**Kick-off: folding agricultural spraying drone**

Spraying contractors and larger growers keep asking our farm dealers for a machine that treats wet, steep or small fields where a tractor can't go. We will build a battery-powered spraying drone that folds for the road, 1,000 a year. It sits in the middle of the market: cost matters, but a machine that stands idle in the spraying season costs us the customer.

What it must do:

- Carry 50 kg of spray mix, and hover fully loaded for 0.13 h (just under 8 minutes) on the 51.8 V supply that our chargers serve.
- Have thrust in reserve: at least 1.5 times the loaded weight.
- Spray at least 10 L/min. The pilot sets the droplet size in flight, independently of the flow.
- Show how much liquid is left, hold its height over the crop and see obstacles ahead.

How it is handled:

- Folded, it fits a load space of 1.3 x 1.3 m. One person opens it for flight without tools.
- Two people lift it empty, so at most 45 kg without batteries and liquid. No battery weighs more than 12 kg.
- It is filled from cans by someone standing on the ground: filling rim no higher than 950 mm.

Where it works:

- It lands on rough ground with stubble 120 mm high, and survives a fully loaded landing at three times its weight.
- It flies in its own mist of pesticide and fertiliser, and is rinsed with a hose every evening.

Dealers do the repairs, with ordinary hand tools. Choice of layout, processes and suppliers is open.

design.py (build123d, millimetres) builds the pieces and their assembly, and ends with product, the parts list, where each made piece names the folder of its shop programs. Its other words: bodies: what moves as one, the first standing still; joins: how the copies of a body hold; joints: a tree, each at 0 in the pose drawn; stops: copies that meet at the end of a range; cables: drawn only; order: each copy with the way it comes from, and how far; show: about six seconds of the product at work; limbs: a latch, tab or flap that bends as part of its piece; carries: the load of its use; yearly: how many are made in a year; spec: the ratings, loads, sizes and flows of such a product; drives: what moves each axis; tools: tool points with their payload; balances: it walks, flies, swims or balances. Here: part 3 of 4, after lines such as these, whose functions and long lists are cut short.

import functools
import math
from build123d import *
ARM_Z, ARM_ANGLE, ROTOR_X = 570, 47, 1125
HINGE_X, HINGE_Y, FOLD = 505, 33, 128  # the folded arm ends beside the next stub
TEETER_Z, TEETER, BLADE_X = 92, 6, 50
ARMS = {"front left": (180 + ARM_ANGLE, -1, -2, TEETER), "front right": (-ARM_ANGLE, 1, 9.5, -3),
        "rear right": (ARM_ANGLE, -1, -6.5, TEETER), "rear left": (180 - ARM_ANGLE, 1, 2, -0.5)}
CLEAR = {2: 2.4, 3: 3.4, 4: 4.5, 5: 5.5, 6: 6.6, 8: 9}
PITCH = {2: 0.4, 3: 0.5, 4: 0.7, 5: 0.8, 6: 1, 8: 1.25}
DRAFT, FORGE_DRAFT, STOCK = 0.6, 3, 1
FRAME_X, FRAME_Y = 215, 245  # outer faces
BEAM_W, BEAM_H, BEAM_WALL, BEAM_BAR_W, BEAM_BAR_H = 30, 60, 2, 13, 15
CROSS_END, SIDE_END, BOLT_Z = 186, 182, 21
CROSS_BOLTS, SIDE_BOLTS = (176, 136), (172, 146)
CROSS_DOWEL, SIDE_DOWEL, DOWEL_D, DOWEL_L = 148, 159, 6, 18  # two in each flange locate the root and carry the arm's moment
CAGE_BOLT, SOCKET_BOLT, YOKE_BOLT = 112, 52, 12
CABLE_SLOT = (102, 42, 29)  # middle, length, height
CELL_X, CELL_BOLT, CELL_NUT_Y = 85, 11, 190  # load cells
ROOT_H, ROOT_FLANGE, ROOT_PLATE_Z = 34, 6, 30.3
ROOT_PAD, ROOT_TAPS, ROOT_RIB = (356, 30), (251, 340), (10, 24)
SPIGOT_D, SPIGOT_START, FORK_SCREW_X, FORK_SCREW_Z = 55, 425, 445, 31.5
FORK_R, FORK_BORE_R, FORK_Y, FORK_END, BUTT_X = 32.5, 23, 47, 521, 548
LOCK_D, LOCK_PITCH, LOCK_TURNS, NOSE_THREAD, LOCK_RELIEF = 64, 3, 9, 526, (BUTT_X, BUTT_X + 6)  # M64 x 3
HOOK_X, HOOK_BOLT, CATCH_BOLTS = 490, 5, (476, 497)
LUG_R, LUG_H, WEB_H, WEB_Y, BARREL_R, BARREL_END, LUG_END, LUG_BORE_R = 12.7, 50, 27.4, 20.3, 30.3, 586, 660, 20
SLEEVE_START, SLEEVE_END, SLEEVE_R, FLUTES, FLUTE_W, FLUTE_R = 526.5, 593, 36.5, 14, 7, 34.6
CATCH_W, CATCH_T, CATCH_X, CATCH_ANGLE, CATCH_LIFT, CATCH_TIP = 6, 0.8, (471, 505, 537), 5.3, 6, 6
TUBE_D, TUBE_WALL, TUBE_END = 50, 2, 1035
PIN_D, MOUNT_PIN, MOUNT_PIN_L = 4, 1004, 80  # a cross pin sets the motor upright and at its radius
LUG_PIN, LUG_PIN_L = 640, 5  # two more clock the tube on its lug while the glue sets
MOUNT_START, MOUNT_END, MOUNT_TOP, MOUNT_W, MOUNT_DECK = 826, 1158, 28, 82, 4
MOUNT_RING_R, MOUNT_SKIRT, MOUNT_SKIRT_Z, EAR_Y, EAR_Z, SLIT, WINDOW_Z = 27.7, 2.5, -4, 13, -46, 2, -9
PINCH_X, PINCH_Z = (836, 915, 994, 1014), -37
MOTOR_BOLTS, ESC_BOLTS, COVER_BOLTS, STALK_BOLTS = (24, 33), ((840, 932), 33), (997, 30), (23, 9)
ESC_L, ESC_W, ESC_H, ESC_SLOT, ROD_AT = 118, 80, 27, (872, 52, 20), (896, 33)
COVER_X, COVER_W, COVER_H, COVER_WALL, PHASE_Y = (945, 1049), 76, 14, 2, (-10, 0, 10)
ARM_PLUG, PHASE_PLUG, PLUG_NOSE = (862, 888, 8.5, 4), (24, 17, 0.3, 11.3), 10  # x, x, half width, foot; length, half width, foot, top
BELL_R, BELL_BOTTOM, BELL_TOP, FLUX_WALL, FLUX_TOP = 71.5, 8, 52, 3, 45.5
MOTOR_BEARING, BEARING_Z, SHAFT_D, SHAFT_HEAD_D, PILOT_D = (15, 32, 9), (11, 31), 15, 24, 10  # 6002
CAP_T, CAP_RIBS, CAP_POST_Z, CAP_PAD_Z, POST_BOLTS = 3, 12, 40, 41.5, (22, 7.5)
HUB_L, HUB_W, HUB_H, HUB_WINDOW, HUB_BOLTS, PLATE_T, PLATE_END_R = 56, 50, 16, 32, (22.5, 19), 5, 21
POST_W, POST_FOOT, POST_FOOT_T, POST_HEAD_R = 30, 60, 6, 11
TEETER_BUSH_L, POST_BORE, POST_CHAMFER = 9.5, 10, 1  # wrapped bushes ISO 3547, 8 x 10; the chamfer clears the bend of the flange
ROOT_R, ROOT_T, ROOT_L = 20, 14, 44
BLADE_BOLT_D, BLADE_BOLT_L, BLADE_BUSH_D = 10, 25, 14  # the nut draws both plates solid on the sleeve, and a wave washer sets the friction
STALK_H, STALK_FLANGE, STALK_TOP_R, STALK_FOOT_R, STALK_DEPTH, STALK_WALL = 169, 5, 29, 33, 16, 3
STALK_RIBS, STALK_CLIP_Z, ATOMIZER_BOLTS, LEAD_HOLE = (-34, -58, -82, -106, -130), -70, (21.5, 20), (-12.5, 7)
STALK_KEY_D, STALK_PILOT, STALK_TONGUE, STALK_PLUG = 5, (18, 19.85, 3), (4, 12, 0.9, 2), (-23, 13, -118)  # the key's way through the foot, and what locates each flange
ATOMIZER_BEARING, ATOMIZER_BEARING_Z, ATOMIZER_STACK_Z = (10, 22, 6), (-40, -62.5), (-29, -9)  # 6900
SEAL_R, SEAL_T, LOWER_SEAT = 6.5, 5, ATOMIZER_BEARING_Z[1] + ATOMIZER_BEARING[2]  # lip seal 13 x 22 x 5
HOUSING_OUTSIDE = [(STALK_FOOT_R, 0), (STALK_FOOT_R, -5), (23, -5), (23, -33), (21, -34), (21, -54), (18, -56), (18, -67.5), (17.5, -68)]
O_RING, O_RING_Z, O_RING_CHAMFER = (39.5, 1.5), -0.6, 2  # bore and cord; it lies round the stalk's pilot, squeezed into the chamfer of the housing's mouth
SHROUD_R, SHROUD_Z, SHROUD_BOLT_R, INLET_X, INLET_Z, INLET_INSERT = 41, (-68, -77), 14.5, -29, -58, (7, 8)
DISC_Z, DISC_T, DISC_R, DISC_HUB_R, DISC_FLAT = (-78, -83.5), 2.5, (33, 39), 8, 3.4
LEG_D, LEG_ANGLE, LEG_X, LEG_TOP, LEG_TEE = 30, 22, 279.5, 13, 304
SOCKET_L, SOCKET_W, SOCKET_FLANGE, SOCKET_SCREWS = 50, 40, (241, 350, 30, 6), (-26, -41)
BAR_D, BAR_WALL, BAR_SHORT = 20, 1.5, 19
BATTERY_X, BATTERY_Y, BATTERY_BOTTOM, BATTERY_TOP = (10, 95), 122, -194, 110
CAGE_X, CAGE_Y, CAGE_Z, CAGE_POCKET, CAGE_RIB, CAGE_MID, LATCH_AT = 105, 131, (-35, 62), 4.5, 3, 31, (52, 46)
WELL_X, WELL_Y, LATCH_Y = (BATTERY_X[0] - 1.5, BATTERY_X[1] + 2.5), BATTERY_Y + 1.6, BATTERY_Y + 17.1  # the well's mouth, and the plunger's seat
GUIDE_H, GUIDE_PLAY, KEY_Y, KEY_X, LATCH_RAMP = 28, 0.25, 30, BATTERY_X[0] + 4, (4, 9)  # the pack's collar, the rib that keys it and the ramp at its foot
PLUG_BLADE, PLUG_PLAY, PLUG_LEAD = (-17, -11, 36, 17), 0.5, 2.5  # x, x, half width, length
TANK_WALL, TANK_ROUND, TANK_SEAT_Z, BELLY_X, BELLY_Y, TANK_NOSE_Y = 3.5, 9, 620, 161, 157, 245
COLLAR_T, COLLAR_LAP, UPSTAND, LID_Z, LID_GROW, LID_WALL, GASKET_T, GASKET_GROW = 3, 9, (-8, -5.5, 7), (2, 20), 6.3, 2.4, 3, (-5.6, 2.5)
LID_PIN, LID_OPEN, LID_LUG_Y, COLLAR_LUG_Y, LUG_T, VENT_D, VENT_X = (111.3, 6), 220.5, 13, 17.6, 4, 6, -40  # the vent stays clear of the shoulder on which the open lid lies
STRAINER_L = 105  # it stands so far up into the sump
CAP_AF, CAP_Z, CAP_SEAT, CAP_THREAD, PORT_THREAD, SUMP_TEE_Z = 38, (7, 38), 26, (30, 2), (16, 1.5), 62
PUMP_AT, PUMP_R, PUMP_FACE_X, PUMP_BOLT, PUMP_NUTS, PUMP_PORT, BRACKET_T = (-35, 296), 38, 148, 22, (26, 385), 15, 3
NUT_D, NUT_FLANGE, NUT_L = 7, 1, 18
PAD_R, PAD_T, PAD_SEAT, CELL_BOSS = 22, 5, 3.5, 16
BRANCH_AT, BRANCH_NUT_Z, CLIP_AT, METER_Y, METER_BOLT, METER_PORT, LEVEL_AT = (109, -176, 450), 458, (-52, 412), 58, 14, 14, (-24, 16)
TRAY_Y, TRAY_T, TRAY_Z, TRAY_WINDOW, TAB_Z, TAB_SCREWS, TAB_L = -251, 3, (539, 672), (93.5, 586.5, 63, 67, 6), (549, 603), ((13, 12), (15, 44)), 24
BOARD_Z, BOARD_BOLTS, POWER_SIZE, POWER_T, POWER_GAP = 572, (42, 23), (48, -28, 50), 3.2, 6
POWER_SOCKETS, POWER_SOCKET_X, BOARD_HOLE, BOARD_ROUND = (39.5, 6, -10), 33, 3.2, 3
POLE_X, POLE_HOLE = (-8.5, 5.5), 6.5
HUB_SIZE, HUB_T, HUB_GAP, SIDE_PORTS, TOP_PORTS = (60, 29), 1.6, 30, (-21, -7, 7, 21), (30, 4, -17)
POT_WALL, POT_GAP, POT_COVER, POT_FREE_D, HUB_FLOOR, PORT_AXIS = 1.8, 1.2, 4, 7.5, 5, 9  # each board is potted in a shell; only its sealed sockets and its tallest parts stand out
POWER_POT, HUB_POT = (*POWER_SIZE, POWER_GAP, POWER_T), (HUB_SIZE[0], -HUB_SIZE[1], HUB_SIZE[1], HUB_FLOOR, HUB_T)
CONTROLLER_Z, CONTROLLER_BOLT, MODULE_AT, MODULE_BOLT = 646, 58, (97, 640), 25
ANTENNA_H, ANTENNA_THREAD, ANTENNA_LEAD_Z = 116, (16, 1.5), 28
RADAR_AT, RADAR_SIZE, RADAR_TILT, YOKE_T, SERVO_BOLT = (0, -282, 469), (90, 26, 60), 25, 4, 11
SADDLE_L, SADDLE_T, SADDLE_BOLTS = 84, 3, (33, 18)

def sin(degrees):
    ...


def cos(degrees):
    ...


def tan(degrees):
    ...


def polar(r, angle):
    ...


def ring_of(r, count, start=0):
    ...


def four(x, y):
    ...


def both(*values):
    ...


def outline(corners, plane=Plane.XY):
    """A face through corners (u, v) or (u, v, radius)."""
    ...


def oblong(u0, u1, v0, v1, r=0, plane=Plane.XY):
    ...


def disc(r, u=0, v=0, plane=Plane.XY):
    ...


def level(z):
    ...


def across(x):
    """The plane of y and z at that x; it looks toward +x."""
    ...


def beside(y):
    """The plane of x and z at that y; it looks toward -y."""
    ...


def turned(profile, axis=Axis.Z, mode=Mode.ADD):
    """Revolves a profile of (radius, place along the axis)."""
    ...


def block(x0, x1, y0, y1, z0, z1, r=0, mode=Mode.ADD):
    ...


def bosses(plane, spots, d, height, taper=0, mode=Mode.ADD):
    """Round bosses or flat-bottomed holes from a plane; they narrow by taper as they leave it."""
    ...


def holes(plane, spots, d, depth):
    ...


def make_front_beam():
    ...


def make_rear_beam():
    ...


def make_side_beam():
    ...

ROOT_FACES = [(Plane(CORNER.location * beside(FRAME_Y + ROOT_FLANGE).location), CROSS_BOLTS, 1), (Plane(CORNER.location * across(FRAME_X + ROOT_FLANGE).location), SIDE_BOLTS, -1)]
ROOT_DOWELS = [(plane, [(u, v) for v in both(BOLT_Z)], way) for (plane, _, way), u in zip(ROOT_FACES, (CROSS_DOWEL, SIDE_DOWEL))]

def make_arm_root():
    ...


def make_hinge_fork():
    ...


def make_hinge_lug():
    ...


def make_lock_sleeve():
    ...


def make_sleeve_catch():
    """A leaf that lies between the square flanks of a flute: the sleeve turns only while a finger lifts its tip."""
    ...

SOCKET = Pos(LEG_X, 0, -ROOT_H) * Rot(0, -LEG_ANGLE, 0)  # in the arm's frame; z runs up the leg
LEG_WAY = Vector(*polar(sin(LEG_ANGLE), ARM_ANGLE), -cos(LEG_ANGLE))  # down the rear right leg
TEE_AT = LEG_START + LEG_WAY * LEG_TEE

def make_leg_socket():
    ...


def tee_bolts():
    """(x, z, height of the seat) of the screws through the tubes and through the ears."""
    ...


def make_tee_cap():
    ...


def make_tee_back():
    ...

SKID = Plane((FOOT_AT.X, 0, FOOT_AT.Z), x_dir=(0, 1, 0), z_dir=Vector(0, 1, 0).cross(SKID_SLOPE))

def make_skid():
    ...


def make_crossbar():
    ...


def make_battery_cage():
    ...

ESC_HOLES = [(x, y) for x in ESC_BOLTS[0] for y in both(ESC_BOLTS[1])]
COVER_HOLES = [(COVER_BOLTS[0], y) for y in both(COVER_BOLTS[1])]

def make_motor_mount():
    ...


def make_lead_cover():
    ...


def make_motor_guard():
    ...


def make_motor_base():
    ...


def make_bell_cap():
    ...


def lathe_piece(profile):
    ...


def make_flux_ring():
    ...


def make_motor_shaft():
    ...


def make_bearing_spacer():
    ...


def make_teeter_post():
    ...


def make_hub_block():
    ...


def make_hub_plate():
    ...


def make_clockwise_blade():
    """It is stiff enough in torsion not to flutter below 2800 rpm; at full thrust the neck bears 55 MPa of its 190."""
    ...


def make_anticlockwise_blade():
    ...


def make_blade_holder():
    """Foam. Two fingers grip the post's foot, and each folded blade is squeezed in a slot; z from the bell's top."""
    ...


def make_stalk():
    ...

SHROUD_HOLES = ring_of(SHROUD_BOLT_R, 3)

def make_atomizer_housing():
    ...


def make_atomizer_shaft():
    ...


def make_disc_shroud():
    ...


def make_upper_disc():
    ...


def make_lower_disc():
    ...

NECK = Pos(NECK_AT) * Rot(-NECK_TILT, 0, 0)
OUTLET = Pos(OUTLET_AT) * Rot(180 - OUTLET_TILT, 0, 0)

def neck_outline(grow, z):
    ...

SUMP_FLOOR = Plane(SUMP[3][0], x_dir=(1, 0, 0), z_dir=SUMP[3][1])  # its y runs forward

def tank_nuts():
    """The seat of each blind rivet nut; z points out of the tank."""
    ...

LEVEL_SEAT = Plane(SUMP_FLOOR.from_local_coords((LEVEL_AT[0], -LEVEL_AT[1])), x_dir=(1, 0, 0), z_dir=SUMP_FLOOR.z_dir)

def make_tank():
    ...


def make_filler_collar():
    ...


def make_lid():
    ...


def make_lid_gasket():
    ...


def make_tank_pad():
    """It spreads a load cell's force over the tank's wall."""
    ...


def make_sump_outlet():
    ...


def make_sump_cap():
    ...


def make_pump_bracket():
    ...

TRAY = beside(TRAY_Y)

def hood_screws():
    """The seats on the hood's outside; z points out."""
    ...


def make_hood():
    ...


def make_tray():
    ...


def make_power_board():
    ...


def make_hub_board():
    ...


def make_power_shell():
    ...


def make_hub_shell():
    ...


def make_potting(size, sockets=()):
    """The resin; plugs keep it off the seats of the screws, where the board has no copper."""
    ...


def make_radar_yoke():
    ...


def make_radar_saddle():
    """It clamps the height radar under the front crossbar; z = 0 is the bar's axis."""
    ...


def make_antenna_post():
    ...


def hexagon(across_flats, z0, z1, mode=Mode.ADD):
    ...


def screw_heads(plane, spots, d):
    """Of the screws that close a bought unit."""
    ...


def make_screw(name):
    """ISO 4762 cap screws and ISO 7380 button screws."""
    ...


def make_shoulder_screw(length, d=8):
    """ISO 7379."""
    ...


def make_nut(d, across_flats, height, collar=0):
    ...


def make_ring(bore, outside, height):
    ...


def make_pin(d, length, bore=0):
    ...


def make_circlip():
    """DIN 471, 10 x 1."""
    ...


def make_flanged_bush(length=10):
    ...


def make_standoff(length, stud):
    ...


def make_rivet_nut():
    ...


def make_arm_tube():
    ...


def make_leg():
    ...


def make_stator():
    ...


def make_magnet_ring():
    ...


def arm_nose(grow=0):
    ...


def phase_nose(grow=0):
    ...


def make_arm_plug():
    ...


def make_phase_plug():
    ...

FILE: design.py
def make_speed_controller():
    x0, x1, top = MOUNT_START, MOUNT_START + ESC_L, MOUNT_TOP + ESC_H
    with BuildPart() as case:
        block(x0, x1, -ESC_W / 2, ESC_W / 2, MOUNT_TOP, top, 5)
        chamfer(case.edges().group_by(Axis.Z)[-1], 3)
        for y in range(-30, 31, 6):
            block(x0 + 46, x1, y - 1.5, y + 1.5, top - 6, top, mode=Mode.SUBTRACT)
        for s in (1, -1):
            extrude(oblong(x0 + 14, x0 + 42, top - 15, top - 5, 2, beside(s * ESC_W / 2)), s * 1.5, mode=Mode.SUBTRACT)
        holes(level(MOUNT_TOP), ESC_HOLES, 4, 9)
        holes(level(MOUNT_TOP), [ROD_AT], 6, 9)
        extrude(arm_nose(), PLUG_NOSE, mode=Mode.SUBTRACT)
        extrude(phase_nose(), -PLUG_NOSE, mode=Mode.SUBTRACT)
    return case.part


def make_rod_antenna():
    return lathe_piece([(0, -156, 0), (3, -156, 2), (5, -50), (5, 0), (3, 0), (3, MOUNT_DECK + 7), (0, MOUNT_DECK + 7)])

def make_arm_hook():
    with BuildPart() as hook:
        block(HOOK_X - 10, HOOK_X + 10, -FORK_R - 2, -FORK_R, -7, 7, 0)
        block(HOOK_X - 2, HOOK_X + 2, -FORK_R - 10, -FORK_R - 2, -7, 5)
        holes(beside(-FORK_R), [(HOOK_X + u, 0) for u in both(HOOK_BOLT)], CLEAR[3], 2)
        bosses(level(-7), [(HOOK_X, -FORK_R - 6.5)], 7, -11)
        with BuildLine(across(HOOK_X)) as path:
            FilletPolyline((-FORK_R - 6.5, -17), (-FORK_R - 6.5, -27), (-FORK_R + 2, -36), (-FORK_R - 6, -45), (-FORK_R - 14, -37), radius=4)
        sweep(disc(1.7, HOOK_X, -FORK_R - 6.5, level(-17)), path.wire())
    return hook.part


def make_hose_fitting():
    with BuildPart() as fitting:
        turned([(2, -6), (3, -6), (3, 0), (6, 0), (6, 18), (5, 18), (5, 20), (6.5, 20), (6.5, 22), (4, 22), (4, 5), (2, 5)])
    return fitting.part


def make_battery_pack():
    x0, x1 = BATTERY_X
    with BuildPart() as pack:
        block(x0, x1, -BATTERY_Y, BATTERY_Y, BATTERY_BOTTOM, CAGE_Z[1], 4)
        # A collar with a tapered entry fills the well's mouth before the plug meets its socket, and takes the side loads.
        rings = [(CAGE_Z[1] - GUIDE_H, 1.45), (CAGE_Z[1] - GUIDE_H + 6, GUIDE_PLAY + (GUIDE_H - 6) * tan(DRAFT)), (CAGE_Z[1], GUIDE_PLAY)]
        loft([oblong(WELL_X[0] + g, WELL_X[1] - g, g - WELL_Y, WELL_Y - g, 4, level(z)) for z, g in rings], ruled=True)
        block(0, KEY_X + 0.5, KEY_Y - 3, KEY_Y + 3, BATTERY_BOTTOM, CAGE_Z[1], mode=Mode.SUBTRACT)
        extrude(oblong(x0 - 5, x1 + 5, -140, 140, plane=level(BATTERY_BOTTOM + 9)) - oblong(x0 + 0.6, x1 - 0.6, 0.6 - BATTERY_Y, BATTERY_Y - 0.6, 3.4, level(BATTERY_BOTTOM + 9)), 1, mode=Mode.SUBTRACT)
        for s in (1, -1):
            ramp = [(s * (BATTERY_Y - LATCH_RAMP[0]), BATTERY_BOTTOM), (s * BATTERY_Y, BATTERY_BOTTOM), (s * BATTERY_Y, BATTERY_BOTTOM + LATCH_RAMP[1] - 1)]
            extrude(outline(ramp, across(LATCH_AT[0] - 8)), 16, mode=Mode.SUBTRACT)
            for x in (*range(x0 + 6, x0 + 20, 4), *range(x0 + 32, x0 + 56, 4), *range(x0 + 68, x1 - 5, 4)):
                block(x - 0.8, x + 0.8, s * (BATTERY_Y - 1), s * BATTERY_Y, BATTERY_BOTTOM + 10, CAGE_Z[0], mode=Mode.SUBTRACT)
            for x in (x0 + 25, x0 + 61):
                block(x - 2, x + 2, s * (BATTERY_Y - 3), s * BATTERY_Y, BATTERY_BOTTOM, CAGE_Z[0], mode=Mode.SUBTRACT)
            holes(beside(s * WELL_Y), [LATCH_AT], 4.2, s * 6)
        extrude(oblong(-95, 95, BATTERY_BOTTOM + 20, CAGE_Z[0] - 10, 8, across(x1)), -0.8, mode=Mode.SUBTRACT)
    return pack.part


def plug_section(z, grow):
    x0, x1, half, _ = PLUG_BLADE
    return oblong(x0 - grow, x1 + grow, -half - grow, half + grow, plane=level(z))


def make_battery_head():
    x0, x1 = BATTERY_X
    with BuildPart() as head:
        block(x0 - 2, x1 + 3, -BATTERY_Y - 3, BATTERY_Y + 3, CAGE_Z[1], BATTERY_TOP - 2, 13)
        chamfer(head.edges().group_by(Axis.Z)[-1], 11)
        extrude(oblong(-22, 30, -55, 55, 8, level(CAGE_Z[1] + 0.5)), 34, taper=5)
        block(x0 - 2, CAGE_X - 2, 2 - CAGE_Y, CAGE_Y - 2, CAGE_Z[1], CAGE_Z[1] + 8, 8)  # the band on which the pack hangs
        for s in (1, -1):
            for x in range(x0 + 8, x1, 5):
                block(x - 0.8, x + 0.8, s * (CAGE_Y - 3), s * CAGE_Y, CAGE_Z[1] + 1.5, CAGE_Z[1] + 8, mode=Mode.SUBTRACT)
            extrude(oblong(LATCH_AT[0] + 8, LATCH_AT[0] + 24, CAGE_Z[1] + 25, CAGE_Z[1] + 33, 3, beside(s * (BATTERY_Y + 3))), s * 1.5, mode=Mode.SUBTRACT)
        loft([plug_section(z, grow) for z, grow in ((CAGE_Z[1] - PLUG_BLADE[3], -1), (CAGE_Z[1] - PLUG_BLADE[3] + 2, 0), (CAGE_Z[1] + 1, 0))], ruled=True)
        for z in (8, 20):
            extrude(oblong(x0 - 10, x1 + 10, -140, 140, plane=level(CAGE_Z[1] + z)) - oblong(-30, x1 + 2, -BATTERY_Y - 2, BATTERY_Y + 2, 5, level(CAGE_Z[1] + z)), 2.5, mode=Mode.SUBTRACT)
        block(x0 + 24, x1 - 24, -95, 95, BATTERY_TOP - 8, BATTERY_TOP, 6, Mode.SUBTRACT)
    return head.part


def make_battery_handle():
    z = BATTERY_TOP - 8
    with BuildPart() as handle:
        arch = [(-85, z), (-85, z + 5), (-50, z + 28, 50), (50, z + 28, 50), (85, z + 5), (85, z), (72, z), (46, z + 21, 45), (-46, z + 21, 45), (-72, z)]
        extrude(outline(arch, across(sum(BATTERY_X) / 2 - 14)), 28)
    return handle.part


def make_battery_socket():
    with BuildPart() as socket:
        block(-27, -1, -45, 45, BEAM_H / 2, CAGE_Z[1], 3)
        block(-13, -1, -SOCKET_BOLT - 6, SOCKET_BOLT + 6, BEAM_H / 2, BEAM_H / 2 + 5, 2)
        rings = ((CAGE_Z[1] - PLUG_BLADE[3] - 1, PLUG_PLAY), (CAGE_Z[1] - 4, PLUG_PLAY), (CAGE_Z[1], PLUG_PLAY + PLUG_LEAD))  # its sprung contacts take up the play
        loft([plug_section(*ring) for ring in rings], ruled=True, mode=Mode.SUBTRACT)
        holes(level(BEAM_H / 2), [(-BEAM_BAR_W / 2, y) for y in both(SOCKET_BOLT)], CLEAR[5], 5)
    return socket.part


def make_plunger_body():
    with BuildPart() as body:
        hexagon(10, 0, 5)
        bosses(Plane.XY, [(0, 0)], 8, -15)
        holes(level(5), [(0, 0)], 4.05, -20)
    return body.part


def make_plunger_pin():
    return lathe_piece([(0, -19), (1.98, -19, 1.5), (1.98, 5), (6, 5), (6, 16), (9, 18), (9, 22, 1.5), (0, 22)])


def make_load_cell():
    """On the rear beam's top; y = 0 is the beam's outer face."""
    reach = CELL_NUT_Y - FRAME_Y
    with BuildPart() as cell:
        extrude(outline([(-18, 0, 2), (18, 0, 2), (12, reach - 10, 9), (-12, reach - 10, 9)]), 8)
        block(-20, 20, reach - 12, -BEAM_BAR_W - 1, 0, 1.5, mode=Mode.SUBTRACT)
        bosses(level(8), [(0, reach)], CELL_BOSS, TANK_SEAT_Z - PAD_SEAT - ARM_Z - BEAM_H / 2 - 8)
        holes(Plane.XY, [(0, reach), *((x, -BEAM_BAR_W / 2) for x in both(CELL_BOLT))], CLEAR[5], 30)
    return cell.part


def make_pump_case():
    """z = 0 is the head's face and the motor lies below it; both ports look toward -y."""
    with BuildPart() as case:
        block(-PUMP_R, PUMP_R, -PUMP_R, PUMP_R, -34, 0, 16)
        turned([(0, -84), (23, -84), (26, -81), (26, -48), (30, -46), (30, -34), (0, -34)])
        bosses(beside(-PUMP_R), [(x, -13) for x in both(PUMP_PORT)], 17, 10)
        holes(beside(-PUMP_R - 10), [(x, -13) for x in both(PUMP_PORT)], 12, -9)
        holes(beside(-PUMP_R), [(x, -13) for x in both(PUMP_PORT)], 8, -PUMP_R / 2 - 4)
        holes(level(-3), [(0, 0)], 52, -20)
        holes(Plane.XY, [(0, 0)], 38, -3)
        holes(level(-23), [(0, 0)], 8.1, -15)
        holes(Plane.XY, four(PUMP_BOLT, PUMP_BOLT), 4, -10)
    return case.part


def make_pump_rotor():
    with BuildPart() as rotor:
        bosses(level(-37.8), [(0, 0)], 8, 34)
        extrude(outline([(*polar(29, a), 7) for a in (90, 210, 330)], level(-7)), 3)
        bosses(level(-22.5), ring_of(15.5, 3, 90), 16, 16)
    return rotor.part


def make_sump_tee():
    with BuildPart() as tee:
        turned([(0, CAP_Z[1] - 10), (8, CAP_Z[1] - 10), (8, CAP_Z[1]), (8.5, CAP_Z[1]), (8.5, SUMP_TEE_Z), (0, SUMP_TEE_Z)])
        hexagon(21, CAP_Z[1], CAP_Z[1] + 7)
        bosses(across(-22), [(0, SUMP_TEE_Z)], 19, 44)
        bosses(across(-26), [(0, SUMP_TEE_Z)], 16, 52)
        holes(across(-26), [(0, SUMP_TEE_Z)], 12, 52)
        holes(level(CAP_Z[1] - 10), [(0, 0)], 10, SUMP_TEE_Z - CAP_Z[1] + 10)
    return tee.part


def make_sump_strainer():
    with BuildPart() as strainer:
        turned([(0, -STRAINER_L), (7.5, -STRAINER_L), (7.5, 24), (14, 24), (14, CAP_SEAT + 0.4), (6.5, CAP_SEAT + 0.4), (6.5, 1 - STRAINER_L), (0, 1 - STRAINER_L)])  # the cap squeezes its rim by a sixth
        for z in range(-4, -STRAINER_L + 10, -25):
            block(-9, 9, -4, 4, z - 23, z, mode=Mode.SUBTRACT)
            block(-4, 4, -9, 9, z - 23, z, mode=Mode.SUBTRACT)
    return strainer.part


def make_fill_strainer():
    with BuildPart() as basket:
        extrude(neck_outline(UPSTAND[1] + 1, UPSTAND[2]), 1.5)
        extrude(neck_outline(UPSTAND[0] - 0.2, UPSTAND[2]), -70, taper=8)
        extrude(neck_outline(UPSTAND[0] - 1.2, UPSTAND[2] + 1.5), -70.5, taper=8, mode=Mode.SUBTRACT)
        for x in both(17, 50):
            block(x - 14, x + 14, -24, 24, -70, -55, 3, Mode.SUBTRACT)
    return basket.part


def make_vent_valve():
    return lathe_piece([(1.5, -8), (VENT_D / 2 - 0.4, -8), (VENT_D / 2 + 0.7, -LID_WALL - 0.5), (VENT_D / 2 + 0.7, -LID_WALL), (VENT_D / 2 + 0.15, -LID_WALL), (VENT_D / 2 + 0.15, 0),
                        (7, 0), (6, 1), (1.5, 1)])


def make_branch_fitting():
    """One hose from below, two upward; its foot stands toward +y."""
    back = -BELLY_Y - NUT_FLANGE - BRANCH_AT[1]
    with BuildPart() as fitting:
        turned([(0, -3), (8, -3), (8, 0), (9, 0), (9, 12), (6, 20), (0, 20)])
        bosses(level(16), [(0, y) for y in both(7)], 14, 24)
        bosses(beside(back), [(0, BRANCH_NUT_Z - BRANCH_AT[2])], 10, 12)
        holes(level(-3), [(0, 0)], 10, 12)
        holes(level(40), [(0, y) for y in both(7)], 8, -14)
        holes(level(26), [(0, y) for y in both(4.5)], 5, -7)
        holes(level(9), [(0, 0)], 7, 12)
        bosses(beside(back), [(0, BRANCH_NUT_Z - BRANCH_AT[2])], 5, -9)
    return fitting.part


def make_flow_meter():
    """It lies in the left pump's line; both pumps displace the same, so it meters for the two."""
    with BuildPart() as meter:
        block(-24, 24, -9, 9, 0, METER_PORT + 10, 3)
        block(-7, 7, -METER_BOLT - 5, METER_BOLT + 5, 0, 3, 3)
        bosses(across(-33), [(0, METER_PORT)], 15, 66)
        holes(across(-33), [(0, METER_PORT)], 10, 66)
        holes(Plane.XY, [(0, y) for y in both(METER_BOLT)], CLEAR[5], 3)
    return meter.part


def make_level_sensor():
    return lathe_piece([(0, -26), (4, -26, 2), (4.6, -9), (5.4, -TANK_WALL - 1), (5, -TANK_WALL - 0.3), (5, 0), (8.5, 0), (8.5, 8), (4, 11), (0, 11)])


def make_grommet(length, height, r, wall):
    """It lines a cable slot; z = 0 is the wall's front face."""
    slot = lambda grow, z: oblong(-length / 2 - grow, length / 2 + grow, -height / 2 - grow, height / 2 + grow, r + grow, level(z))
    with BuildPart() as grommet:
        extrude(slot(2, 0), 1.5)
        extrude(slot(0.15, 0), -wall - 1.5)
        extrude(slot(0.4, -wall), -1.5)
        extrude(slot(-1.5, 1.5), -wall - 3, mode=Mode.SUBTRACT)
    return grommet.part


def make_lead_seal():
    """It keeps the spray out of the atomizer's motor; z = 0 is the stalk's foot."""
    r = LEAD_HOLE[1] / 2
    return lathe_piece([(2, -1.5), (r + 1.5, -1.5), (r + 1.5, 0), (r + 0.3, 0), (r + 0.3, STALK_FLANGE - 1), (r - 0.3, STALK_FLANGE), (2, STALK_FLANGE)])


def make_o_ring(bore, cord):
    with BuildPart() as ring:
        Torus((bore + cord) / 2, cord / 2)
    return ring.part


def make_shaft_seal():
    """Its lip looks down, toward the spray."""
    r = ATOMIZER_BEARING[1] / 2 + 0.12
    return lathe_piece([(r - 1.3, 0), (r, 0), (r, SEAL_T), (SEAL_R + 0.5, SEAL_T), (SEAL_R + 0.5, 3), (SEAL_R - 0.15, 1.2), (SEAL_R + 0.5, 0.4), (SEAL_R + 1.5, 0.4), (SEAL_R + 1.5, SEAL_T - 1.3), (r - 1.3, SEAL_T - 1.3)])


def make_atomizer_plug():
    return lathe_piece([(2, 0), (3.2, 0), (4.3, 7), (4.3, 13), (5, 13), (5, 23), (4.3, 23), (4.3, 29), (3.2, 36), (2, 36)])


def make_hose_reducer():
    """Its stem goes into the pump's 12 mm delivery port, and it grips the 10 mm hose."""
    return lathe_piece([(4, -9), (5.5, -9), (6.02, -8.2), (6.02, 0), (8, 0), (8, 8), (7, 8), (7, 10), (5, 10), (5, 0), (4, 0)])


def make_cable_clip():
    with BuildPart() as clip:
        block(-6, 6, -5, 5, 0, 2, 2)
        bosses(beside(5), [(-9, 4.5)], 9, 10)
        holes(beside(5), [(-9, 4.5)], 6, 10)
        holes(Plane.XY, [(0, 0)], CLEAR[5], 2)
        holes(level(2), [(0, 0)], 10, 8)
    return clip.part


def make_leg_clip():
    with BuildPart() as clip:
        turned([(LEG_D / 2, -3), (LEG_D / 2 + 1.8, -3), (LEG_D / 2 + 1.8, 3), (LEG_D / 2, 3)])
        block(LEG_D / 2 + 1, LEG_D / 2 + 14, -3.5, 3.5, -3, 3, 2)
        holes(level(-3), [(LEG_D / 2 + 10, 0)], 4, 6)
    return clip.part


def make_power_socket():
    """On the board, with its mouth toward +x."""
    with BuildPart() as socket:
        block(-15, 15, -7.5, 7.5, 0, POT_COVER + 20)
        bosses(Plane.XY, [(x, 0) for x in POLE_X], POLE_HOLE - 0.3, -POWER_T - 1)
        extrude(oblong(-5.5, 5.5, POT_COVER + 2, POT_COVER + 18, plane=across(15)), -12, mode=Mode.SUBTRACT)
    return socket.part


def make_power_plug():
    with BuildPart() as plug:
        extrude(outline([(-5.52, 2), (5.52, 2), (5.52, 15), (2.5, 18), (-5.52, 18)], across(15)), -11.5)
        block(15, 34, -7.5, 7.5, 1, 20, 2)
    return plug.part


def module_case(half, depth, height, bolt):
    block(-half, half, -depth / 2, depth / 2, 0, height, 3)
    block(-bolt - 4, bolt + 4, -5, 5, 0, 3, 2)
    holes(Plane.XY, [(x, 0) for x in both(bolt)], CLEAR[3], 3)


def make_flight_controller():
    with BuildPart() as case:
        module_case(CONTROLLER_BOLT - 6, 40, 26, CONTROLLER_BOLT)
        for y in range(-15, 16, 5):
            block(-60, 60, y - 1.5, y + 1.5, 19, 26, mode=Mode.SUBTRACT)
    return case.part


def make_small_module():
    with BuildPart() as case:
        module_case(MODULE_BOLT - 5, 28, 16, MODULE_BOLT)
    return case.part


def make_satellite_antenna():
    return lathe_piece([(0, -8), (ANTENNA_THREAD[0] / 2, -8), (ANTENNA_THREAD[0] / 2, 0), (12, 0), (12, 39, 1.5), (0, 39)])


def servo_section(x, r=3):
    """The servo's shaft, with the flat that turns the radar."""
    return (disc(r, plane=across(x)) - oblong(-4, 4, r - 0.5, 4, plane=across(x))).face()


def make_forward_radar():
    width, depth, height = RADAR_SIZE
    with BuildPart() as radar:
        extrude(oblong(-width / 2, width / 2, -height / 2, height / 2, 5, beside(depth / 2)), depth)
        fillet(radar.edges().group_by(Axis.Y)[0], 2.5)
        bosses(beside(depth / 2), four(33, height / 2 + 3), 8, 8)
        screw_heads(beside(depth / 2 - 8), four(33, height / 2 + 3.5), 5)
        seam = beside(-3)
        extrude(oblong(-width, width, -height, height, plane=seam) - oblong(0.6 - width / 2, width / 2 - 0.6, 0.6 - height / 2, height / 2 - 0.6, 4.4, seam), 0.8, mode=Mode.SUBTRACT)
        extrude(servo_section(width / 2), -7, mode=Mode.SUBTRACT)
        holes(across(-width / 2), [(0, 0)], 5, 9)
    return radar.part


def make_camera():
    side = -RADAR_SIZE[0] / 2
    with BuildPart() as camera:
        extrude(oblong(-91, -59, -17, 17, 4, beside(12)), 26)
        bosses(beside(-14), [(-75, 0)], 21, 5)
        screw_heads(beside(-14), [(u - 75, v) for u, v in four(12, 13)], 3.8)
        bosses(beside(-19), [(-75, 0)], 14, 4, 12)
        turned([(0, -60), (7, -60), (7, side - 1.5 - YOKE_T), (4, side - 1.5 - YOKE_T), (4, side), (2.5, side), (2.5, side + 7), (0, side + 7)], Axis.X)
    return camera.part


def make_servo_case():
    x = RADAR_SIZE[0] / 2 + 1 + YOKE_T
    with BuildPart() as case:
        extrude(oblong(-10, 14, -7, 7, 2, across(x)), 42)
        extrude(oblong(-4, 4, -SERVO_BOLT - 4, SERVO_BOLT + 4, 3, across(x)), 3)
        holes(across(x), [(0, z) for z in both(SERVO_BOLT)], CLEAR[3], 3)
        holes(across(x), [(0, 0)], 6.1, 10)
    return case.part


def make_servo_shaft():
    with BuildPart() as shaft:
        extrude(servo_section(RADAR_SIZE[0] / 2, 3.02), -6)
        bosses(across(RADAR_SIZE[0] / 2), [(0, 0)], 6, YOKE_T + 10.8)
    return shaft.part


def make_height_radar():
    with BuildPart() as radar:
        block(-43, 43, -44, 26, -BAR_D / 2 - 21, -BAR_D / 2, 7)
        chamfer(radar.edges().group_by(Axis.Z)[0], 3)
        block(-32, 32, -38, 20, -BAR_D / 2 - 24, -BAR_D / 2 - 21, 4)
        extrude(oblong(-50, 50, -50, 50, plane=level(-BAR_D / 2 - 13)) - oblong(-42.4, 42.4, -43.4, 25.4, 6.4, level(-BAR_D / 2 - 13)), 0.8, mode=Mode.SUBTRACT)
        holes(level(-BAR_D / 2), four(*SADDLE_BOLTS), 4, -9)
    return radar.part


# ---- Places
FLIP = Rot(180, 0, 0)
ARM = [Pos(0, 0, ARM_Z) * Rot(0, 0, arm[0]) for arm in ARMS.values()]
MIRRORED = [arm[1] > 0 for arm in ARMS.values()]  # these roots lie upside down, and their rotors turn anticlockwise
ROOT = [p * FLIP if mirrored else p for p, mirrored in zip(ARM, MIRRORED)]
DOWEL = [p * plane.location * Pos(*spot) * (Pos() if way > 0 else FLIP) for p in ROOT for plane, spots, way in ROOT_DOWELS for spot in spots]
CATCH = [p * FLIP * Pos(0, 0, FORK_R) for p in ARM]
MOTOR = [p * Pos(ROTOR_X, 0, MOUNT_TOP) for p in ARM]
ROTOR = [p * Rot(0, 0, 90 + arm[2]) for p, arm in zip(MOTOR, ARMS.values())]
HUB = [p * Pos(0, 0, TEETER_Z) * Rot(0, arm[3], 0) for p, arm in zip(ROTOR, ARMS.values())]
BLADE = [p * Rot(0, 0, turn) * Pos(BLADE_X, 0, 0) for p in HUB for turn in (0, 180)]
STALK = [p * Pos(ROTOR_X, 0, EAR_Z) for p in ARM]
ATOMIZER = [p * Pos(0, 0, -STALK_H) for p in STALK]
LEG = [p * SOCKET for p in ARM]
SIGNS = [(math.copysign(1, cos(arm[0])), math.copysign(1, sin(arm[0]))) for arm in ARMS.values()]
TEE = [Plane((sx * TEE_AT.X, sy * TEE_AT.Y, TEE_AT.Z), x_dir=Vector(-sx, 0, 0) - up * up.dot(Vector(-sx, 0, 0)), z_dir=up).location
       for sx, sy in SIGNS for up in [-Vector(sx * LEG_WAY.X, sy * LEG_WAY.Y, LEG_WAY.Z)]]
BAR = [Plane((0, sy * TEE_AT.Y, TEE_AT.Z), x_dir=(1, 0, 0), z_dir=(0, -sy * LEG_WAY.Y, -LEG_WAY.Z)).location for sy in (-1, 1)]
SADDLE = Pos(0, -TEE_AT.Y, TEE_AT.Z)
CROSS_BEAM = [Rot(0, 0, turn) * Pos(0, FRAME_Y, ARM_Z) for turn in (180, 0)]
CAGE = [Rot(0, 0, turn) * Pos(FRAME_X, 0, ARM_Z) for turn in (0, 180)]
PLUNGER = [p * Pos(LATCH_AT[0], s * LATCH_Y, LATCH_AT[1]) * Rot(-90 * s, 0, 0) for p, s in zip(CAGE, (1, -1))]
CELL = [p * Pos(x, 0, BEAM_H / 2) for p in CROSS_BEAM for x in both(CELL_X)]
PUMP = [Pos(s * PUMP_FACE_X, *PUMP_AT) * Rot(0, 90 * s, 0) for s in (1, -1)]
PORT_X, PORT_Y, PORT_Z = PUMP_FACE_X - 13, PUMP_AT[0] - PUMP_R - 10, PUMP_AT[1] + PUMP_PORT  # the mouth of the right pump's delivery port
BRACKET = [Plane((s * (BELLY_X + NUT_FLANGE), PUMP_AT[0], 0), x_dir=(0, s, 0), z_dir=(s, 0, 0)).location for s in (1, -1)]
METER = SUMP_FLOOR.location * Pos(0, -METER_Y, NUT_FLANGE)
CLIP = Pos(CLIP_AT[0], -BELLY_Y - NUT_FLANGE, CLIP_AT[1]) * Rot(90, 0, 0)
LEG_CLIP = [LEG[0] * Pos(0, 0, z) * Rot(0, 0, 125) for z in (-100, -245)]
PANEL = TRAY.location * Pos(0, 0, TRAY_T)
POWER = PANEL * Pos(0, BOARD_Z, POWER_GAP)
SIGNAL = POWER * Pos(0, 0, POWER_T + HUB_GAP)
POWER_SOCKET = [POWER * Pos(s * POWER_SOCKET_X, v, POWER_T) * Rot(0, 0, 90 - 90 * s) for s in (1, -1) for v in POWER_SOCKETS]
MODULE = [PANEL * Pos(x, MODULE_AT[1], 0) for x in both(MODULE_AT[0])]
POST = [p * Pos(ROOT_TAPS[1], 0, ROOT_H) for p in ARM[:2]]
RADAR = Pos(RADAR_AT)


def on(places, spots, z=0, plane=Plane.XY):
    """A place at each spot of each place, z above the plane."""
    return [p * plane.location * Pos(u, v, z) for p in places for u, v in spots]


def under(places, spots, z):
    return [p * FLIP for p in on(places, spots, z)]


CENTRE, HERE = [(0, 0)], [Location()]
# Screws are A4-80. Those that have no locknut, and the antenna posts, go in with medium threadlocker.
#         name: (standard, places)
SCREWS = {
    "Root screw": ("ISO4762 M6x20", [p * plane.location * Pos(u, v, -way * (TRAY_T if k < 2 and u == CROSS_BOLTS[1] else 0)) * (FLIP if way > 0 else Pos())
                                     for k, p in enumerate(ROOT) for plane, bolts, way in ROOT_FACES for u in bolts for v in both(BOLT_Z)]),
    "Fork screw": ("ISO7380 M4x8", [p * turn * Pos(FORK_SCREW_X, 0, FORK_SCREW_Z) for p in ARM for turn in (Pos(), FLIP)]),
    "Catch screw": ("ISO7380 M3x6", under(ARM, [(x, 0) for x in CATCH_BOLTS], -FORK_R - CATCH_T)),
    "Hook screw": ("ISO4762 M3x8", on(ARM, [(HOOK_X + u, 0) for u in both(HOOK_BOLT)], 2, beside(-FORK_R))),
    "Blanking screw": ("ISO7380 M6x8", on(ARM, [(ROOT_TAPS[0], 0)], ROOT_H) + on(ARM[2:], [(ROOT_TAPS[1], 0)], ROOT_H)),
    "Socket screw": ("ISO4762 M6x16", under(ARM, [(x, 0) for x in ROOT_TAPS], -ROOT_H - SOCKET_FLANGE[3])),
    "Leg screw": ("ISO4762 M5x40", on(LEG, [(0, z) for z in SOCKET_SCREWS], 0, beside(0.5 - SOCKET_W / 2))),
    "Tee bolt": ("ISO4762 M4x40", [p * Pos(x, seat, z) * Rot(-90, 0, 0) for p in TEE for x, z, seat in tee_bolts()[0][:2]]),
    "Crossbar bolt": ("ISO4762 M4x30", [p * Pos(x, seat, z) * Rot(-90, 0, 0) for p in TEE for x, z, seat in tee_bolts()[0][2:]]),
    "Tee screw": ("ISO4762 M4x12", [p * Pos(x, seat, z) * Rot(-90, 0, 0) for p in TEE for x, z, seat in tee_bolts()[1]]),
    "Saddle screw": ("ISO7380 M4x10", on([SADDLE], four(*SADDLE_BOLTS), SADDLE_T + 0.5 - BAR_D / 2)),
    "Cage screw": ("ISO7380 M6x16", on(CAGE, four(CAGE_BOLT, BOLT_Z), 3.9, Plane.YZ)),
    "Battery socket screw": ("ISO4762 M5x16", on(CAGE, [(-BEAM_BAR_W / 2, y) for y in both(SOCKET_BOLT)], BEAM_H / 2 + 5)),
    "Cell screw": ("ISO4762 M5x20", on(CELL, [(x, -BEAM_BAR_W / 2) for x in both(CELL_BOLT)], 8)),
    "Tank screw": ("ISO4762 M5x30", under(CELL, [(0, CELL_NUT_Y - FRAME_Y)], 1.5)),
    "Bracket screw": ("ISO7380 M5x12", on(BRACKET, [(u, PUMP_NUTS[1]) for u in both(PUMP_NUTS[0])], BRACKET_T) + on([CLIP], CENTRE, 2) + on([METER], [(0, y) for y in both(METER_BOLT)], 3)),
    "Pump screw": ("ISO7380 M4x10", on(PUMP, four(PUMP_BOLT, PUMP_BOLT), BRACKET_T)),
    "Yoke screw": ("ISO7380 M5x12", on(HERE, [(x, ARM_Z - BOLT_Z) for x in both(YOKE_BOLT)], YOKE_T, beside(-FRAME_Y))),
    "Servo screw": ("ISO7380 M3x6", on([RADAR], [(0, z) for z in both(SERVO_BOLT)], RADAR_SIZE[0] / 2 + 4 + YOKE_T, Plane.YZ)),
    "Board screw": ("ISO7380 M3x12", on([SIGNAL], four(*BOARD_BOLTS), HUB_T)),
    "Module screw": ("ISO4762 M3x6", on([PANEL], [(x, CONTROLLER_Z) for x in both(CONTROLLER_BOLT)], 3) + on(MODULE, [(x, 0) for x in both(MODULE_BOLT)], 3)),
    "Hood screw": ("ISO7380 M3x6", [seat.location for seat in hood_screws()]),
    "Pinch screw": ("ISO4762 M5x25", on(ARM, [(x, PINCH_Z) for x in PINCH_X], 0, beside(-EAR_Y))),
    "Controller screw": ("ISO4762 M4x12", under(ARM, ESC_HOLES, MOUNT_TOP - MOUNT_DECK)),
    "Cover screw": ("ISO7380 M3x20", on(ARM, COVER_HOLES, MOUNT_TOP + COVER_H)),
    "Motor screw": ("ISO4762 M6x16", under(MOTOR, four(*MOTOR_BOLTS), -MOUNT_DECK)),
    "Shaft screw": ("ISO4762 M8x16", under(MOTOR, CENTRE, BEARING_Z[0] - 2)),
    "Post screw": ("ISO4762 M6x16", on(ROTOR, four(*POST_BOLTS), BELL_TOP + POST_FOOT_T)),
    "Upper hub screw": ("ISO7380 M5x12", on(HUB, four(*HUB_BOLTS), HUB_H / 2 + PLATE_T)),
    "Lower hub screw": ("ISO7380 M5x12", under(HUB, four(*HUB_BOLTS), -HUB_H / 2 - PLATE_T)),
    "Stalk screw": ("ISO4762 M4x14", under(STALK, four(*STALK_BOLTS), STALK_BOLTS[0] * tan(DRAFT) - STALK_FLANGE)),
    "Atomizer screw": ("ISO4762 M3x16", under(ATOMIZER, four(*ATOMIZER_BOLTS), HOUSING_OUTSIDE[1][1])),
    "Shroud screw": ("ISO7380 M3x8", under(ATOMIZER, SHROUD_HOLES, SHROUD_Z[0] - 3)),
}


def at(places, piece):
    return [place * piece for place in places]


def screws(name):
    return at(SCREWS[name][1], make_screw(SCREWS[name][0]))


def lifted(places, *heights):
    return [p * Pos(0, 0, z) for p in places for z in heights]


if __name__ == "__main__":
    assembly = Compound(children=[
        CROSS_BEAM[0] * make_front_beam(),  # Front beam-1
        CROSS_BEAM[1] * make_rear_beam(),  # Rear beam-1
        *at([p * Rot(0, 0, -90) for p in CAGE], make_side_beam()),  # Side beam
        *at(on(HERE, [(x, ARM_Z) for x in both(CABLE_SLOT[0])], 0, beside(-FRAME_Y)), make_grommet(*CABLE_SLOT[1:], 7, BEAM_WALL)),  # Beam grommet
        *at(ROOT, make_arm_root()),  # Arm root
        *at(DOWEL, make_pin(DOWEL_D, DOWEL_L)),  # Root dowel
        *at(ARM, make_hinge_fork()),  # Hinge fork
        *at(CATCH, make_sleeve_catch()),  # Sleeve catch
        *at(ARM, make_arm_hook()),  # Arm hook
        *at(on(ARM, [(HINGE_X, HINGE_Y)], FORK_R), make_shoulder_screw(2 * FORK_R)),  # Hinge pin
        *at(under(ARM, [(HINGE_X, HINGE_Y)], -FORK_R), make_nut(6, 10, 5.2, 1.8)),  # Hinge nut
        *at([p * Pos(HINGE_X, HINGE_Y, 0) * turn * Pos(0, 0, LUG_H / 2) for p in ARM for turn in (Pos(), FLIP)], make_flanged_bush()),  # Hinge bush
        *at(ARM, make_hinge_lug()),  # Hinge lug
        *at(ARM, make_lock_sleeve()),  # Lock sleeve
        *at(ARM, make_arm_tube()),  # Arm tube
        *at([p * turn * Pos(LUG_PIN, 0, TUBE_D / 2 - LUG_PIN_L) for p in ARM for turn in (Pos(), FLIP)], make_pin(PIN_D, LUG_PIN_L, 2.4)),  # Lug pin
        *at(ARM, make_motor_mount()),  # Motor mount

        *at(on(ARM, [(MOUNT_PIN, 0)], 0, beside(MOUNT_PIN_L / 2)), make_pin(PIN_D, MOUNT_PIN_L, 2.4)),  # Mount pin
        *at(ARM, make_speed_controller()),  # Speed controller
        *at(ARM, make_arm_plug()),  # Arm plug
        *at(ARM, make_phase_plug()),  # Phase plug
        *at(lifted(ARM, MOUNT_TOP), make_lead_cover()),  # Lead cover
        *at(on(ARM[::2], [ROD_AT], MOUNT_TOP - MOUNT_DECK), make_rod_antenna()),  # Rod antenna
        *at(on(ARM, [(ROTOR_X, 0)]), make_motor_guard()),  # Motor guard
        *at(MOTOR, make_motor_base()),  # Motor base
        *at(MOTOR, make_stator()),  # Stator
        *at(lifted(MOTOR, *BEARING_Z), make_ring(20.6, *MOTOR_BEARING[1:])),  # Motor bearing outer
        *at(lifted(MOTOR, *BEARING_Z), make_ring(MOTOR_BEARING[0], 20.4, MOTOR_BEARING[2])),  # Motor bearing inner
        *at(lifted(MOTOR, BEARING_Z[0] + MOTOR_BEARING[2]), make_bearing_spacer()),  # Bearing spacer
        *at(lifted(MOTOR, BEARING_Z[0] - 2), make_ring(8.4, 20, 2)),  # Shaft washer
        *at(ROTOR, make_motor_shaft()),  # Motor shaft
        *at(ROTOR, make_bell_cap()),  # Bell cap
        *at(ROTOR, make_flux_ring()),  # Flux ring
        *at(ROTOR, make_magnet_ring()),  # Magnet ring
        *at(lifted(ROTOR, BELL_TOP), make_teeter_post()),  # Teeter post
        *at([p * Pos(0, 0, TEETER_Z) * Rot(turn, 0, 0) * Pos(0, 0, POST_W / 2) for p in ROTOR for turn in both(90)], make_flanged_bush(TEETER_BUSH_L)),  # Teeter bush
        *at(on(HUB, CENTRE, 0, beside(-HUB_W / 2)), make_shoulder_screw(HUB_W)),  # Teeter pin
        *at([p * FLIP for p in on(HUB, CENTRE, 0, beside(HUB_W / 2))], make_nut(6, 10, 5.2, 1.8)),  # Teeter nut
        *at(HUB, make_hub_block()),  # Hub block
        *at(lifted(HUB, -HUB_H / 2 - PLATE_T, HUB_H / 2), make_hub_plate()),  # Hub plate
        *at(under(BLADE, CENTRE, -HUB_H / 2 - PLATE_T), make_shoulder_screw(BLADE_BOLT_L, BLADE_BOLT_D)),  # Blade bolt
        *at(lifted(BLADE, -HUB_H / 2), make_ring(BLADE_BOLT_D + 0.1, BLADE_BUSH_D, HUB_H)),  # Blade sleeve
        *at(lifted(BLADE, -HUB_H / 2), make_ring(BLADE_BUSH_D + 0.2, 20, (HUB_H - ROOT_T) / 2)),  # Blade spring
        *at(lifted(BLADE, ROOT_T / 2), make_ring(BLADE_BUSH_D + 0.2, 36, (HUB_H - ROOT_T) / 2)),  # Blade washer
        *at(lifted(BLADE, HUB_H / 2 + PLATE_T), make_nut(8, 13, 6.8, 2.4)),  # Blade nut
        *at(BLADE[0:2] + BLADE[4:6], make_clockwise_blade()),  # Clockwise blade
        *at(BLADE[2:4] + BLADE[6:8], make_anticlockwise_blade()),  # Anticlockwise blade
        *at(lifted(ROTOR, BELL_TOP), make_blade_holder()),  # Blade holder
        *at(STALK, make_stalk()),  # Stalk
        *at(on(ATOMIZER, [(LEAD_HOLE[0], 0)]), make_lead_seal()),  # Lead seal
        *at(lifted(ATOMIZER, O_RING_Z), make_o_ring(*O_RING)),  # Housing seal
        *at(ATOMIZER, make_atomizer_housing()),  # Atomizer housing
        *at(lifted(ATOMIZER, ATOMIZER_STACK_Z[0]), make_ring(20, 39.95, 24)),  # Atomizer stator
        *at(lifted(ATOMIZER, ATOMIZER_STACK_Z[0] + 2), make_ring(10.03, 19, 19)),  # Atomizer rotor
        *at(lifted(ATOMIZER, *ATOMIZER_BEARING_Z), make_ring(14, *ATOMIZER_BEARING[1:])),  # Atomizer bearing outer
        *at(lifted(ATOMIZER, *ATOMIZER_BEARING_Z), make_ring(ATOMIZER_BEARING[0], 13.8, ATOMIZER_BEARING[2])),  # Atomizer bearing inner
        *at(lifted(ATOMIZER, ATOMIZER_BEARING_Z[0] + ATOMIZER_BEARING[2]), make_circlip()),  # Atomizer circlip
        *at(ATOMIZER, make_atomizer_shaft()),  # Atomizer shaft
        *at(lifted(ATOMIZER, SHROUD_Z[0]), make_shaft_seal()),  # Shaft seal
        *at(on(ATOMIZER, four(*ATOMIZER_BOLTS), STALK_FLANGE - ATOMIZER_BOLTS[0] * tan(DRAFT)), make_nut(3, 5.5, 2.4, 1.6)),  # Atomizer nut
        *at(on(STALK, [STALK_PLUG[:2]], STALK_PLUG[2]), make_atomizer_plug()),  # Atomizer plug
        *at(ATOMIZER, make_disc_shroud()),  # Disc shroud
        *at(on(ATOMIZER, [(INLET_X, 0)], INLET_Z), lathe_piece([(3, -INLET_INSERT[1]), (INLET_INSERT[0] / 2, -INLET_INSERT[1]), (INLET_INSERT[0] / 2, 0), (3, 0)])),  # Inlet insert
        *at(on(ATOMIZER, [(INLET_X, 0)], INLET_Z), make_hose_fitting()),  # Hose fitting
        *at(ATOMIZER, make_upper_disc()),  # Upper disc
        *at(ATOMIZER, make_lower_disc()),  # Lower disc
        *at(under(ATOMIZER, CENTRE, DISC_Z[1] - DISC_T), make_nut(8, 13, 6.8, 2.4)),  # Disc nut
        *at(LEG, make_leg_socket()),  # Leg socket
        *at(LEG, make_leg()),  # Leg
        *at(TEE, make_tee_cap()),  # Tee cap
        *at(TEE, make_tee_back()),  # Tee back
        *at([Rot(0, 0, turn) * SKID.location for turn in (0, 180)], make_skid()),  # Skid
        *at(BAR, make_crossbar()),  # Crossbar
        *at(LEG_CLIP, make_leg_clip()),  # Leg clip
        SADDLE * make_radar_saddle(),  # Radar saddle-1
        SADDLE * make_height_radar(),  # Height radar-1
        *at(CAGE, make_battery_cage()),  # Battery cage
        *at(CAGE, make_battery_socket()),  # Battery socket
        *at(PLUNGER, make_plunger_body()),  # Latch body
        *at(PLUNGER, make_plunger_pin()),  # Latch pin
        *at(CAGE, make_battery_pack()),  # Battery pack
        *at(CAGE, make_battery_head()),  # Battery head
        *at(CAGE, make_battery_handle()),  # Battery handle
        *at(CELL, make_load_cell()),  # Load cell
        *at(on(CELL, [(0, CELL_NUT_Y - FRAME_Y)], TANK_SEAT_Z - ARM_Z - BEAM_H / 2), make_tank_pad()),  # Tank pad
        Location() * make_tank(),  # Tank-1
        *at([seat.location for seat in tank_nuts()], make_rivet_nut()),  # Tank nut
        NECK * make_filler_collar(),  # Filler collar-1
        NECK * Pos(0, 0, COLLAR_T) * make_lid_gasket(),  # Lid gasket-1
        NECK * make_fill_strainer(),  # Fill strainer-1
        NECK * make_lid(),  # Lid-1
        NECK * Pos(VENT_X, 0, LID_Z[1]) * make_vent_valve(),  # Vent valve-1
        NECK * Pos(LID_PIN[0], 20, LID_PIN[1]) * Rot(90, 0, 0) * make_pin(4, 40),  # Lid pin-1
        OUTLET * make_sump_outlet(),  # Sump outlet-1
        OUTLET * make_sump_strainer(),  # Sump strainer-1
        OUTLET * make_sump_cap(),  # Sump cap-1
        OUTLET * make_sump_tee(),  # Sump tee-1
        LEVEL_SEAT.location * make_level_sensor(),  # Level sensor-1
        METER * make_flow_meter(),  # Flow meter-1
        CLIP * make_cable_clip(),  # Cable clip-1
        *at([Pos(x, *BRANCH_AT[1:]) for x in both(BRANCH_AT[0])], make_branch_fitting()),  # Branch fitting
        *at(BRACKET, make_pump_bracket()),  # Pump bracket
        *at(PUMP, make_pump_case()),  # Pump case
        *at(PUMP, make_pump_rotor()),  # Pump rotor
        *at([Pos(x, PORT_Y, PORT_Z) * Rot(90, 0, 0) for x in both(PORT_X)], make_hose_reducer()),  # Hose reducer
        *at([Pos(x, BRANCH_AT[1], BRANCH_AT[2] - 26) for x in both(BRANCH_AT[0])], make_ring(10, 15, 14)),  # Hose collar
        beside(-FRAME_Y).location * make_radar_yoke(),  # Radar yoke-1
        RADAR * make_forward_radar(),  # Forward radar-1
        RADAR * make_camera(),  # Camera-1
        RADAR * make_servo_case(),  # Servo case-1
        RADAR * make_servo_shaft(),  # Servo shaft-1
        TRAY.location * make_tray(),  # Tray-1
        *at(on([PANEL], [(x, TRAY_WINDOW[1]) for x in both(TRAY_WINDOW[0])]), make_grommet(*TRAY_WINDOW[2:], TRAY_T)),  # Tray grommet
        POWER * make_power_shell(),  # Power shell-1
        POWER * make_potting(POWER_POT, at([POWER.inverse() * p for p in POWER_SOCKET], make_power_socket())),  # Power potting-1
        POWER * make_power_board(),  # Power board-1
        *at(POWER_SOCKET, make_power_socket()),  # Power socket
        *at(lifted(POWER_SOCKET, POT_COVER), make_power_plug()),  # Power plug
        *at(on([POWER], four(*BOARD_BOLTS), POWER_T), make_standoff(HUB_GAP - HUB_FLOOR, 12)),  # Long standoff
        SIGNAL * make_hub_shell(),  # Hub shell-1
        SIGNAL * make_potting(HUB_POT),  # Hub potting-1
        SIGNAL * make_hub_board(),  # Hub board-1
        PANEL * Pos(0, CONTROLLER_Z, 0) * make_flight_controller(),  # Flight controller-1
        MODULE[0] * make_small_module(),  # Radio module-1
        MODULE[1] * make_small_module(),  # Satellite receiver-1
        Location() * make_hood(),  # Hood-1
        *at(POST, make_antenna_post()),  # Antenna post
        *at(lifted(POST, ANTENNA_H), make_satellite_antenna()),  # Satellite antenna
        *screws("Root screw"),  # Root screw
        *screws("Fork screw"),  # Fork screw
        *screws("Catch screw"),  # Catch screw
        *screws("Hook screw"),  # Hook screw
        *screws("Blanking screw"),  # Blanking screw
        *screws("Socket screw"),  # Socket screw
        *screws("Leg screw"),  # Leg screw
        *screws("Tee bolt"),  # Tee bolt
        *screws("Crossbar bolt"),  # Crossbar bolt
        *screws("Tee screw"),  # Tee screw
        *screws("Saddle screw"),  # Saddle screw
        *screws("Cage screw"),  # Cage screw
        *screws("Battery socket screw"),  # Battery socket screw
        *screws("Cell screw"),  # Cell screw
        *screws("Tank screw"),  # Tank screw
        *screws("Bracket screw"),  # Bracket screw
        *screws("Pump screw"),  # Pump screw
        *screws("Yoke screw"),  # Yoke screw
        *screws("Servo screw"),  # Servo screw
        *screws("Board screw"),  # Board screw
        *screws("Module screw"),  # Module screw
        *screws("Hood screw"),  # Hood screw
        *screws("Pinch screw"),  # Pinch screw
        *screws("Controller screw"),  # Controller screw
        *screws("Cover screw"),  # Cover screw
        *screws("Motor screw"),  # Motor screw
        *screws("Shaft screw"),  # Shaft screw
        *screws("Post screw"),  # Post screw
        *screws("Upper hub screw"),  # Upper hub screw
        *screws("Lower hub screw"),  # Lower hub screw
        *screws("Stalk screw"),  # Stalk screw
        *screws("Atomizer screw"),  # Atomizer screw
        *screws("Shroud screw"),  # Shroud screw
    ])


# ---- The product
def point(place, *where):
    return [round(v, 3) for v in (place * Pos(*where)).position]


def way(place, *direction):
    return [round(v, 6) for v in (place * Pos(*direction)).position - place.position]


def copies(name, *numbers):
    return [f"{name}-{n}" for n in numbers]


def share(k, *names):
    """The copies of arm k (from 0); a name may come with its count on each arm."""
    counted = [(name, 1) if isinstance(name, str) else name for name in names]
    return [f"{name}-{k * count + n + 1}" for name, count in counted for n in range(count)]


def thread(male, d, pitch, start, end):
    return {"male": male, "d": d, "pitch": pitch, "from": list(start), "to": list(end)}


def taps(spots, d, z0, z1):
    return [thread(False, d, PITCH[d], (*spot, z0), (*spot, z1)) for spot in spots]


def made(name, material, finish, **more):
    return name, {"folder": name.lower().replace(" ", "_"), "material": material, "finish": finish, **more}


def bought(name, what, material, finish, grams, **more):
    return name, {"bought": what, "material": material, "finish": finish, "grams": grams, **more}


ALLOY, PROFILE, SHEET, NYLON = "aluminium 6061-T6", "aluminium 6063-T6", "aluminium 5052-H32", "PA6-GF30"
BLACK, ANODISED, PLASTIC, CARBON, STEEL = "#1b1c1f paint", "#1b1c1f anodised", "#1e1f22 plastic", "#2b2d31 plastic", "stainless steel"
BATTERY = "smart lithium battery 14S 51.8 V 28 Ah, 350 A peak, with fuse, protection board, thermistor and output switch"
ROTOR_MOTOR = "frameless outrunner motor 129 x 24, 36 slots and 42 magnets, 52 V, 48 rpm/V, 22 N m"
DISC_MOTOR = "frameless brushless motor 40 x 20, potted, 52 V 360 W, 0.2 N m"
PUMP_UNIT = "14S roller pump 52 V (44 to 61) 120 W, 6 L/min, brushless gear motor with driver, D-coded M8 plug"
SERVO = "sealed gimbal servo 12 V, 0.6 N m"
PLUNGER_UNIT = "sprung index plunger M8x1, pin 4 with a rounded tip, travel 4"
POTTING = "two-part soft polyurethane potting resin, clear, V0"
ARM_PLUG_UNIT = "sealed and keyed angle plug 60 V 120 A (200 A peak) with signal, coaxial and atomizer contacts"
POWER_PAIR = "sealed, keyed and latched 60 V 200 A (400 A peak) power connector with signal pins"

PIECES = dict([
    made("Front beam", PROFILE, ANODISED), made("Rear beam", PROFILE, ANODISED), made("Side beam", PROFILE, ANODISED), made("Arm root", "aluminium A380", BLACK),
    made("Hinge fork", ALLOY, ANODISED, threads=[thread(True, LOCK_D, LOCK_PITCH, (NOSE_THREAD, 0, 0), (BUTT_X, 0, 0))]), made("Hinge lug", ALLOY, "#3a3b3e anodised"),
    made("Lock sleeve", ALLOY, "#26282c anodised", threads=[thread(False, LOCK_D, LOCK_PITCH, (SLEEVE_START, 0, 0), (LOCK_RELIEF[0], 0, 0))]),
    made("Sleeve catch", "stainless spring steel 301", STEEL, flexible=True), made("Motor mount", ALLOY, ANODISED), made("Lead cover", NYLON, PLASTIC),
    made("Motor guard", "foam", "#77777a plastic"), made("Motor base", ALLOY, ANODISED), made("Bearing spacer", ALLOY, "aluminium"),
    made("Motor shaft", "stainless steel 420", STEEL), made("Bell cap", ALLOY, ANODISED), made("Flux ring", "mild steel S235", "#1b1c1f zinc flake"),
    made("Teeter post", ALLOY, ANODISED), made("Hub block", ALLOY, ANODISED), made("Hub plate", ALLOY, ANODISED),
    made("Clockwise blade", "PPS-GF40", "#343a44 plastic"), made("Anticlockwise blade", "PPS-GF40", "#343a44 plastic"), made("Blade holder", "foam", "#333336 plastic"),
    made("Stalk", NYLON, PLASTIC), made("Atomizer housing", ALLOY, ANODISED), made("Atomizer shaft", "stainless steel 420", STEEL), made("Disc shroud", NYLON, PLASTIC),
    made("Upper disc", "acetal (POM)", PLASTIC), made("Lower disc", "acetal (POM)", PLASTIC),
    made("Leg socket", ALLOY, "#1d2a36 paint"), made("Tee cap", ALLOY, "#26272a paint"), made("Tee back", ALLOY, "#26272a paint"),
    made("Skid", ALLOY, "#26272a paint"), made("Crossbar", ALLOY, "#26272a paint"), made("Radar saddle", NYLON, PLASTIC), made("Battery cage", NYLON, PLASTIC),
    made("Tank pad", ALLOY, ANODISED), made("Tank", "HDPE", "#f4f4f2 plastic"), made("Filler collar", "HDPE", "#55565a plastic"), made("Lid gasket", "foam", "black rubber"), made("Lid", "PP", "#86878c plastic"),
    made("Sump outlet", "HDPE", "#f4f4f2 plastic", threads=[thread(True, *CAP_THREAD, (0, 0, 7), (0, 0, 24))]),
    made("Sump cap", "acetal (POM)", "#f4f4f2 plastic", threads=[thread(False, *CAP_THREAD, (0, 0, CAP_Z[0]), (0, 0, CAP_SEAT - 4))]),
    made("Pump bracket", SHEET, BLACK), made("Radar yoke", SHEET, BLACK), made("Tray", SHEET, BLACK), made("Power board", "FR4", "black"), made("Hub board", "FR4", "green"),
    made("Power shell", NYLON + " V0", PLASTIC), made("Hub shell", NYLON + " V0", PLASTIC),
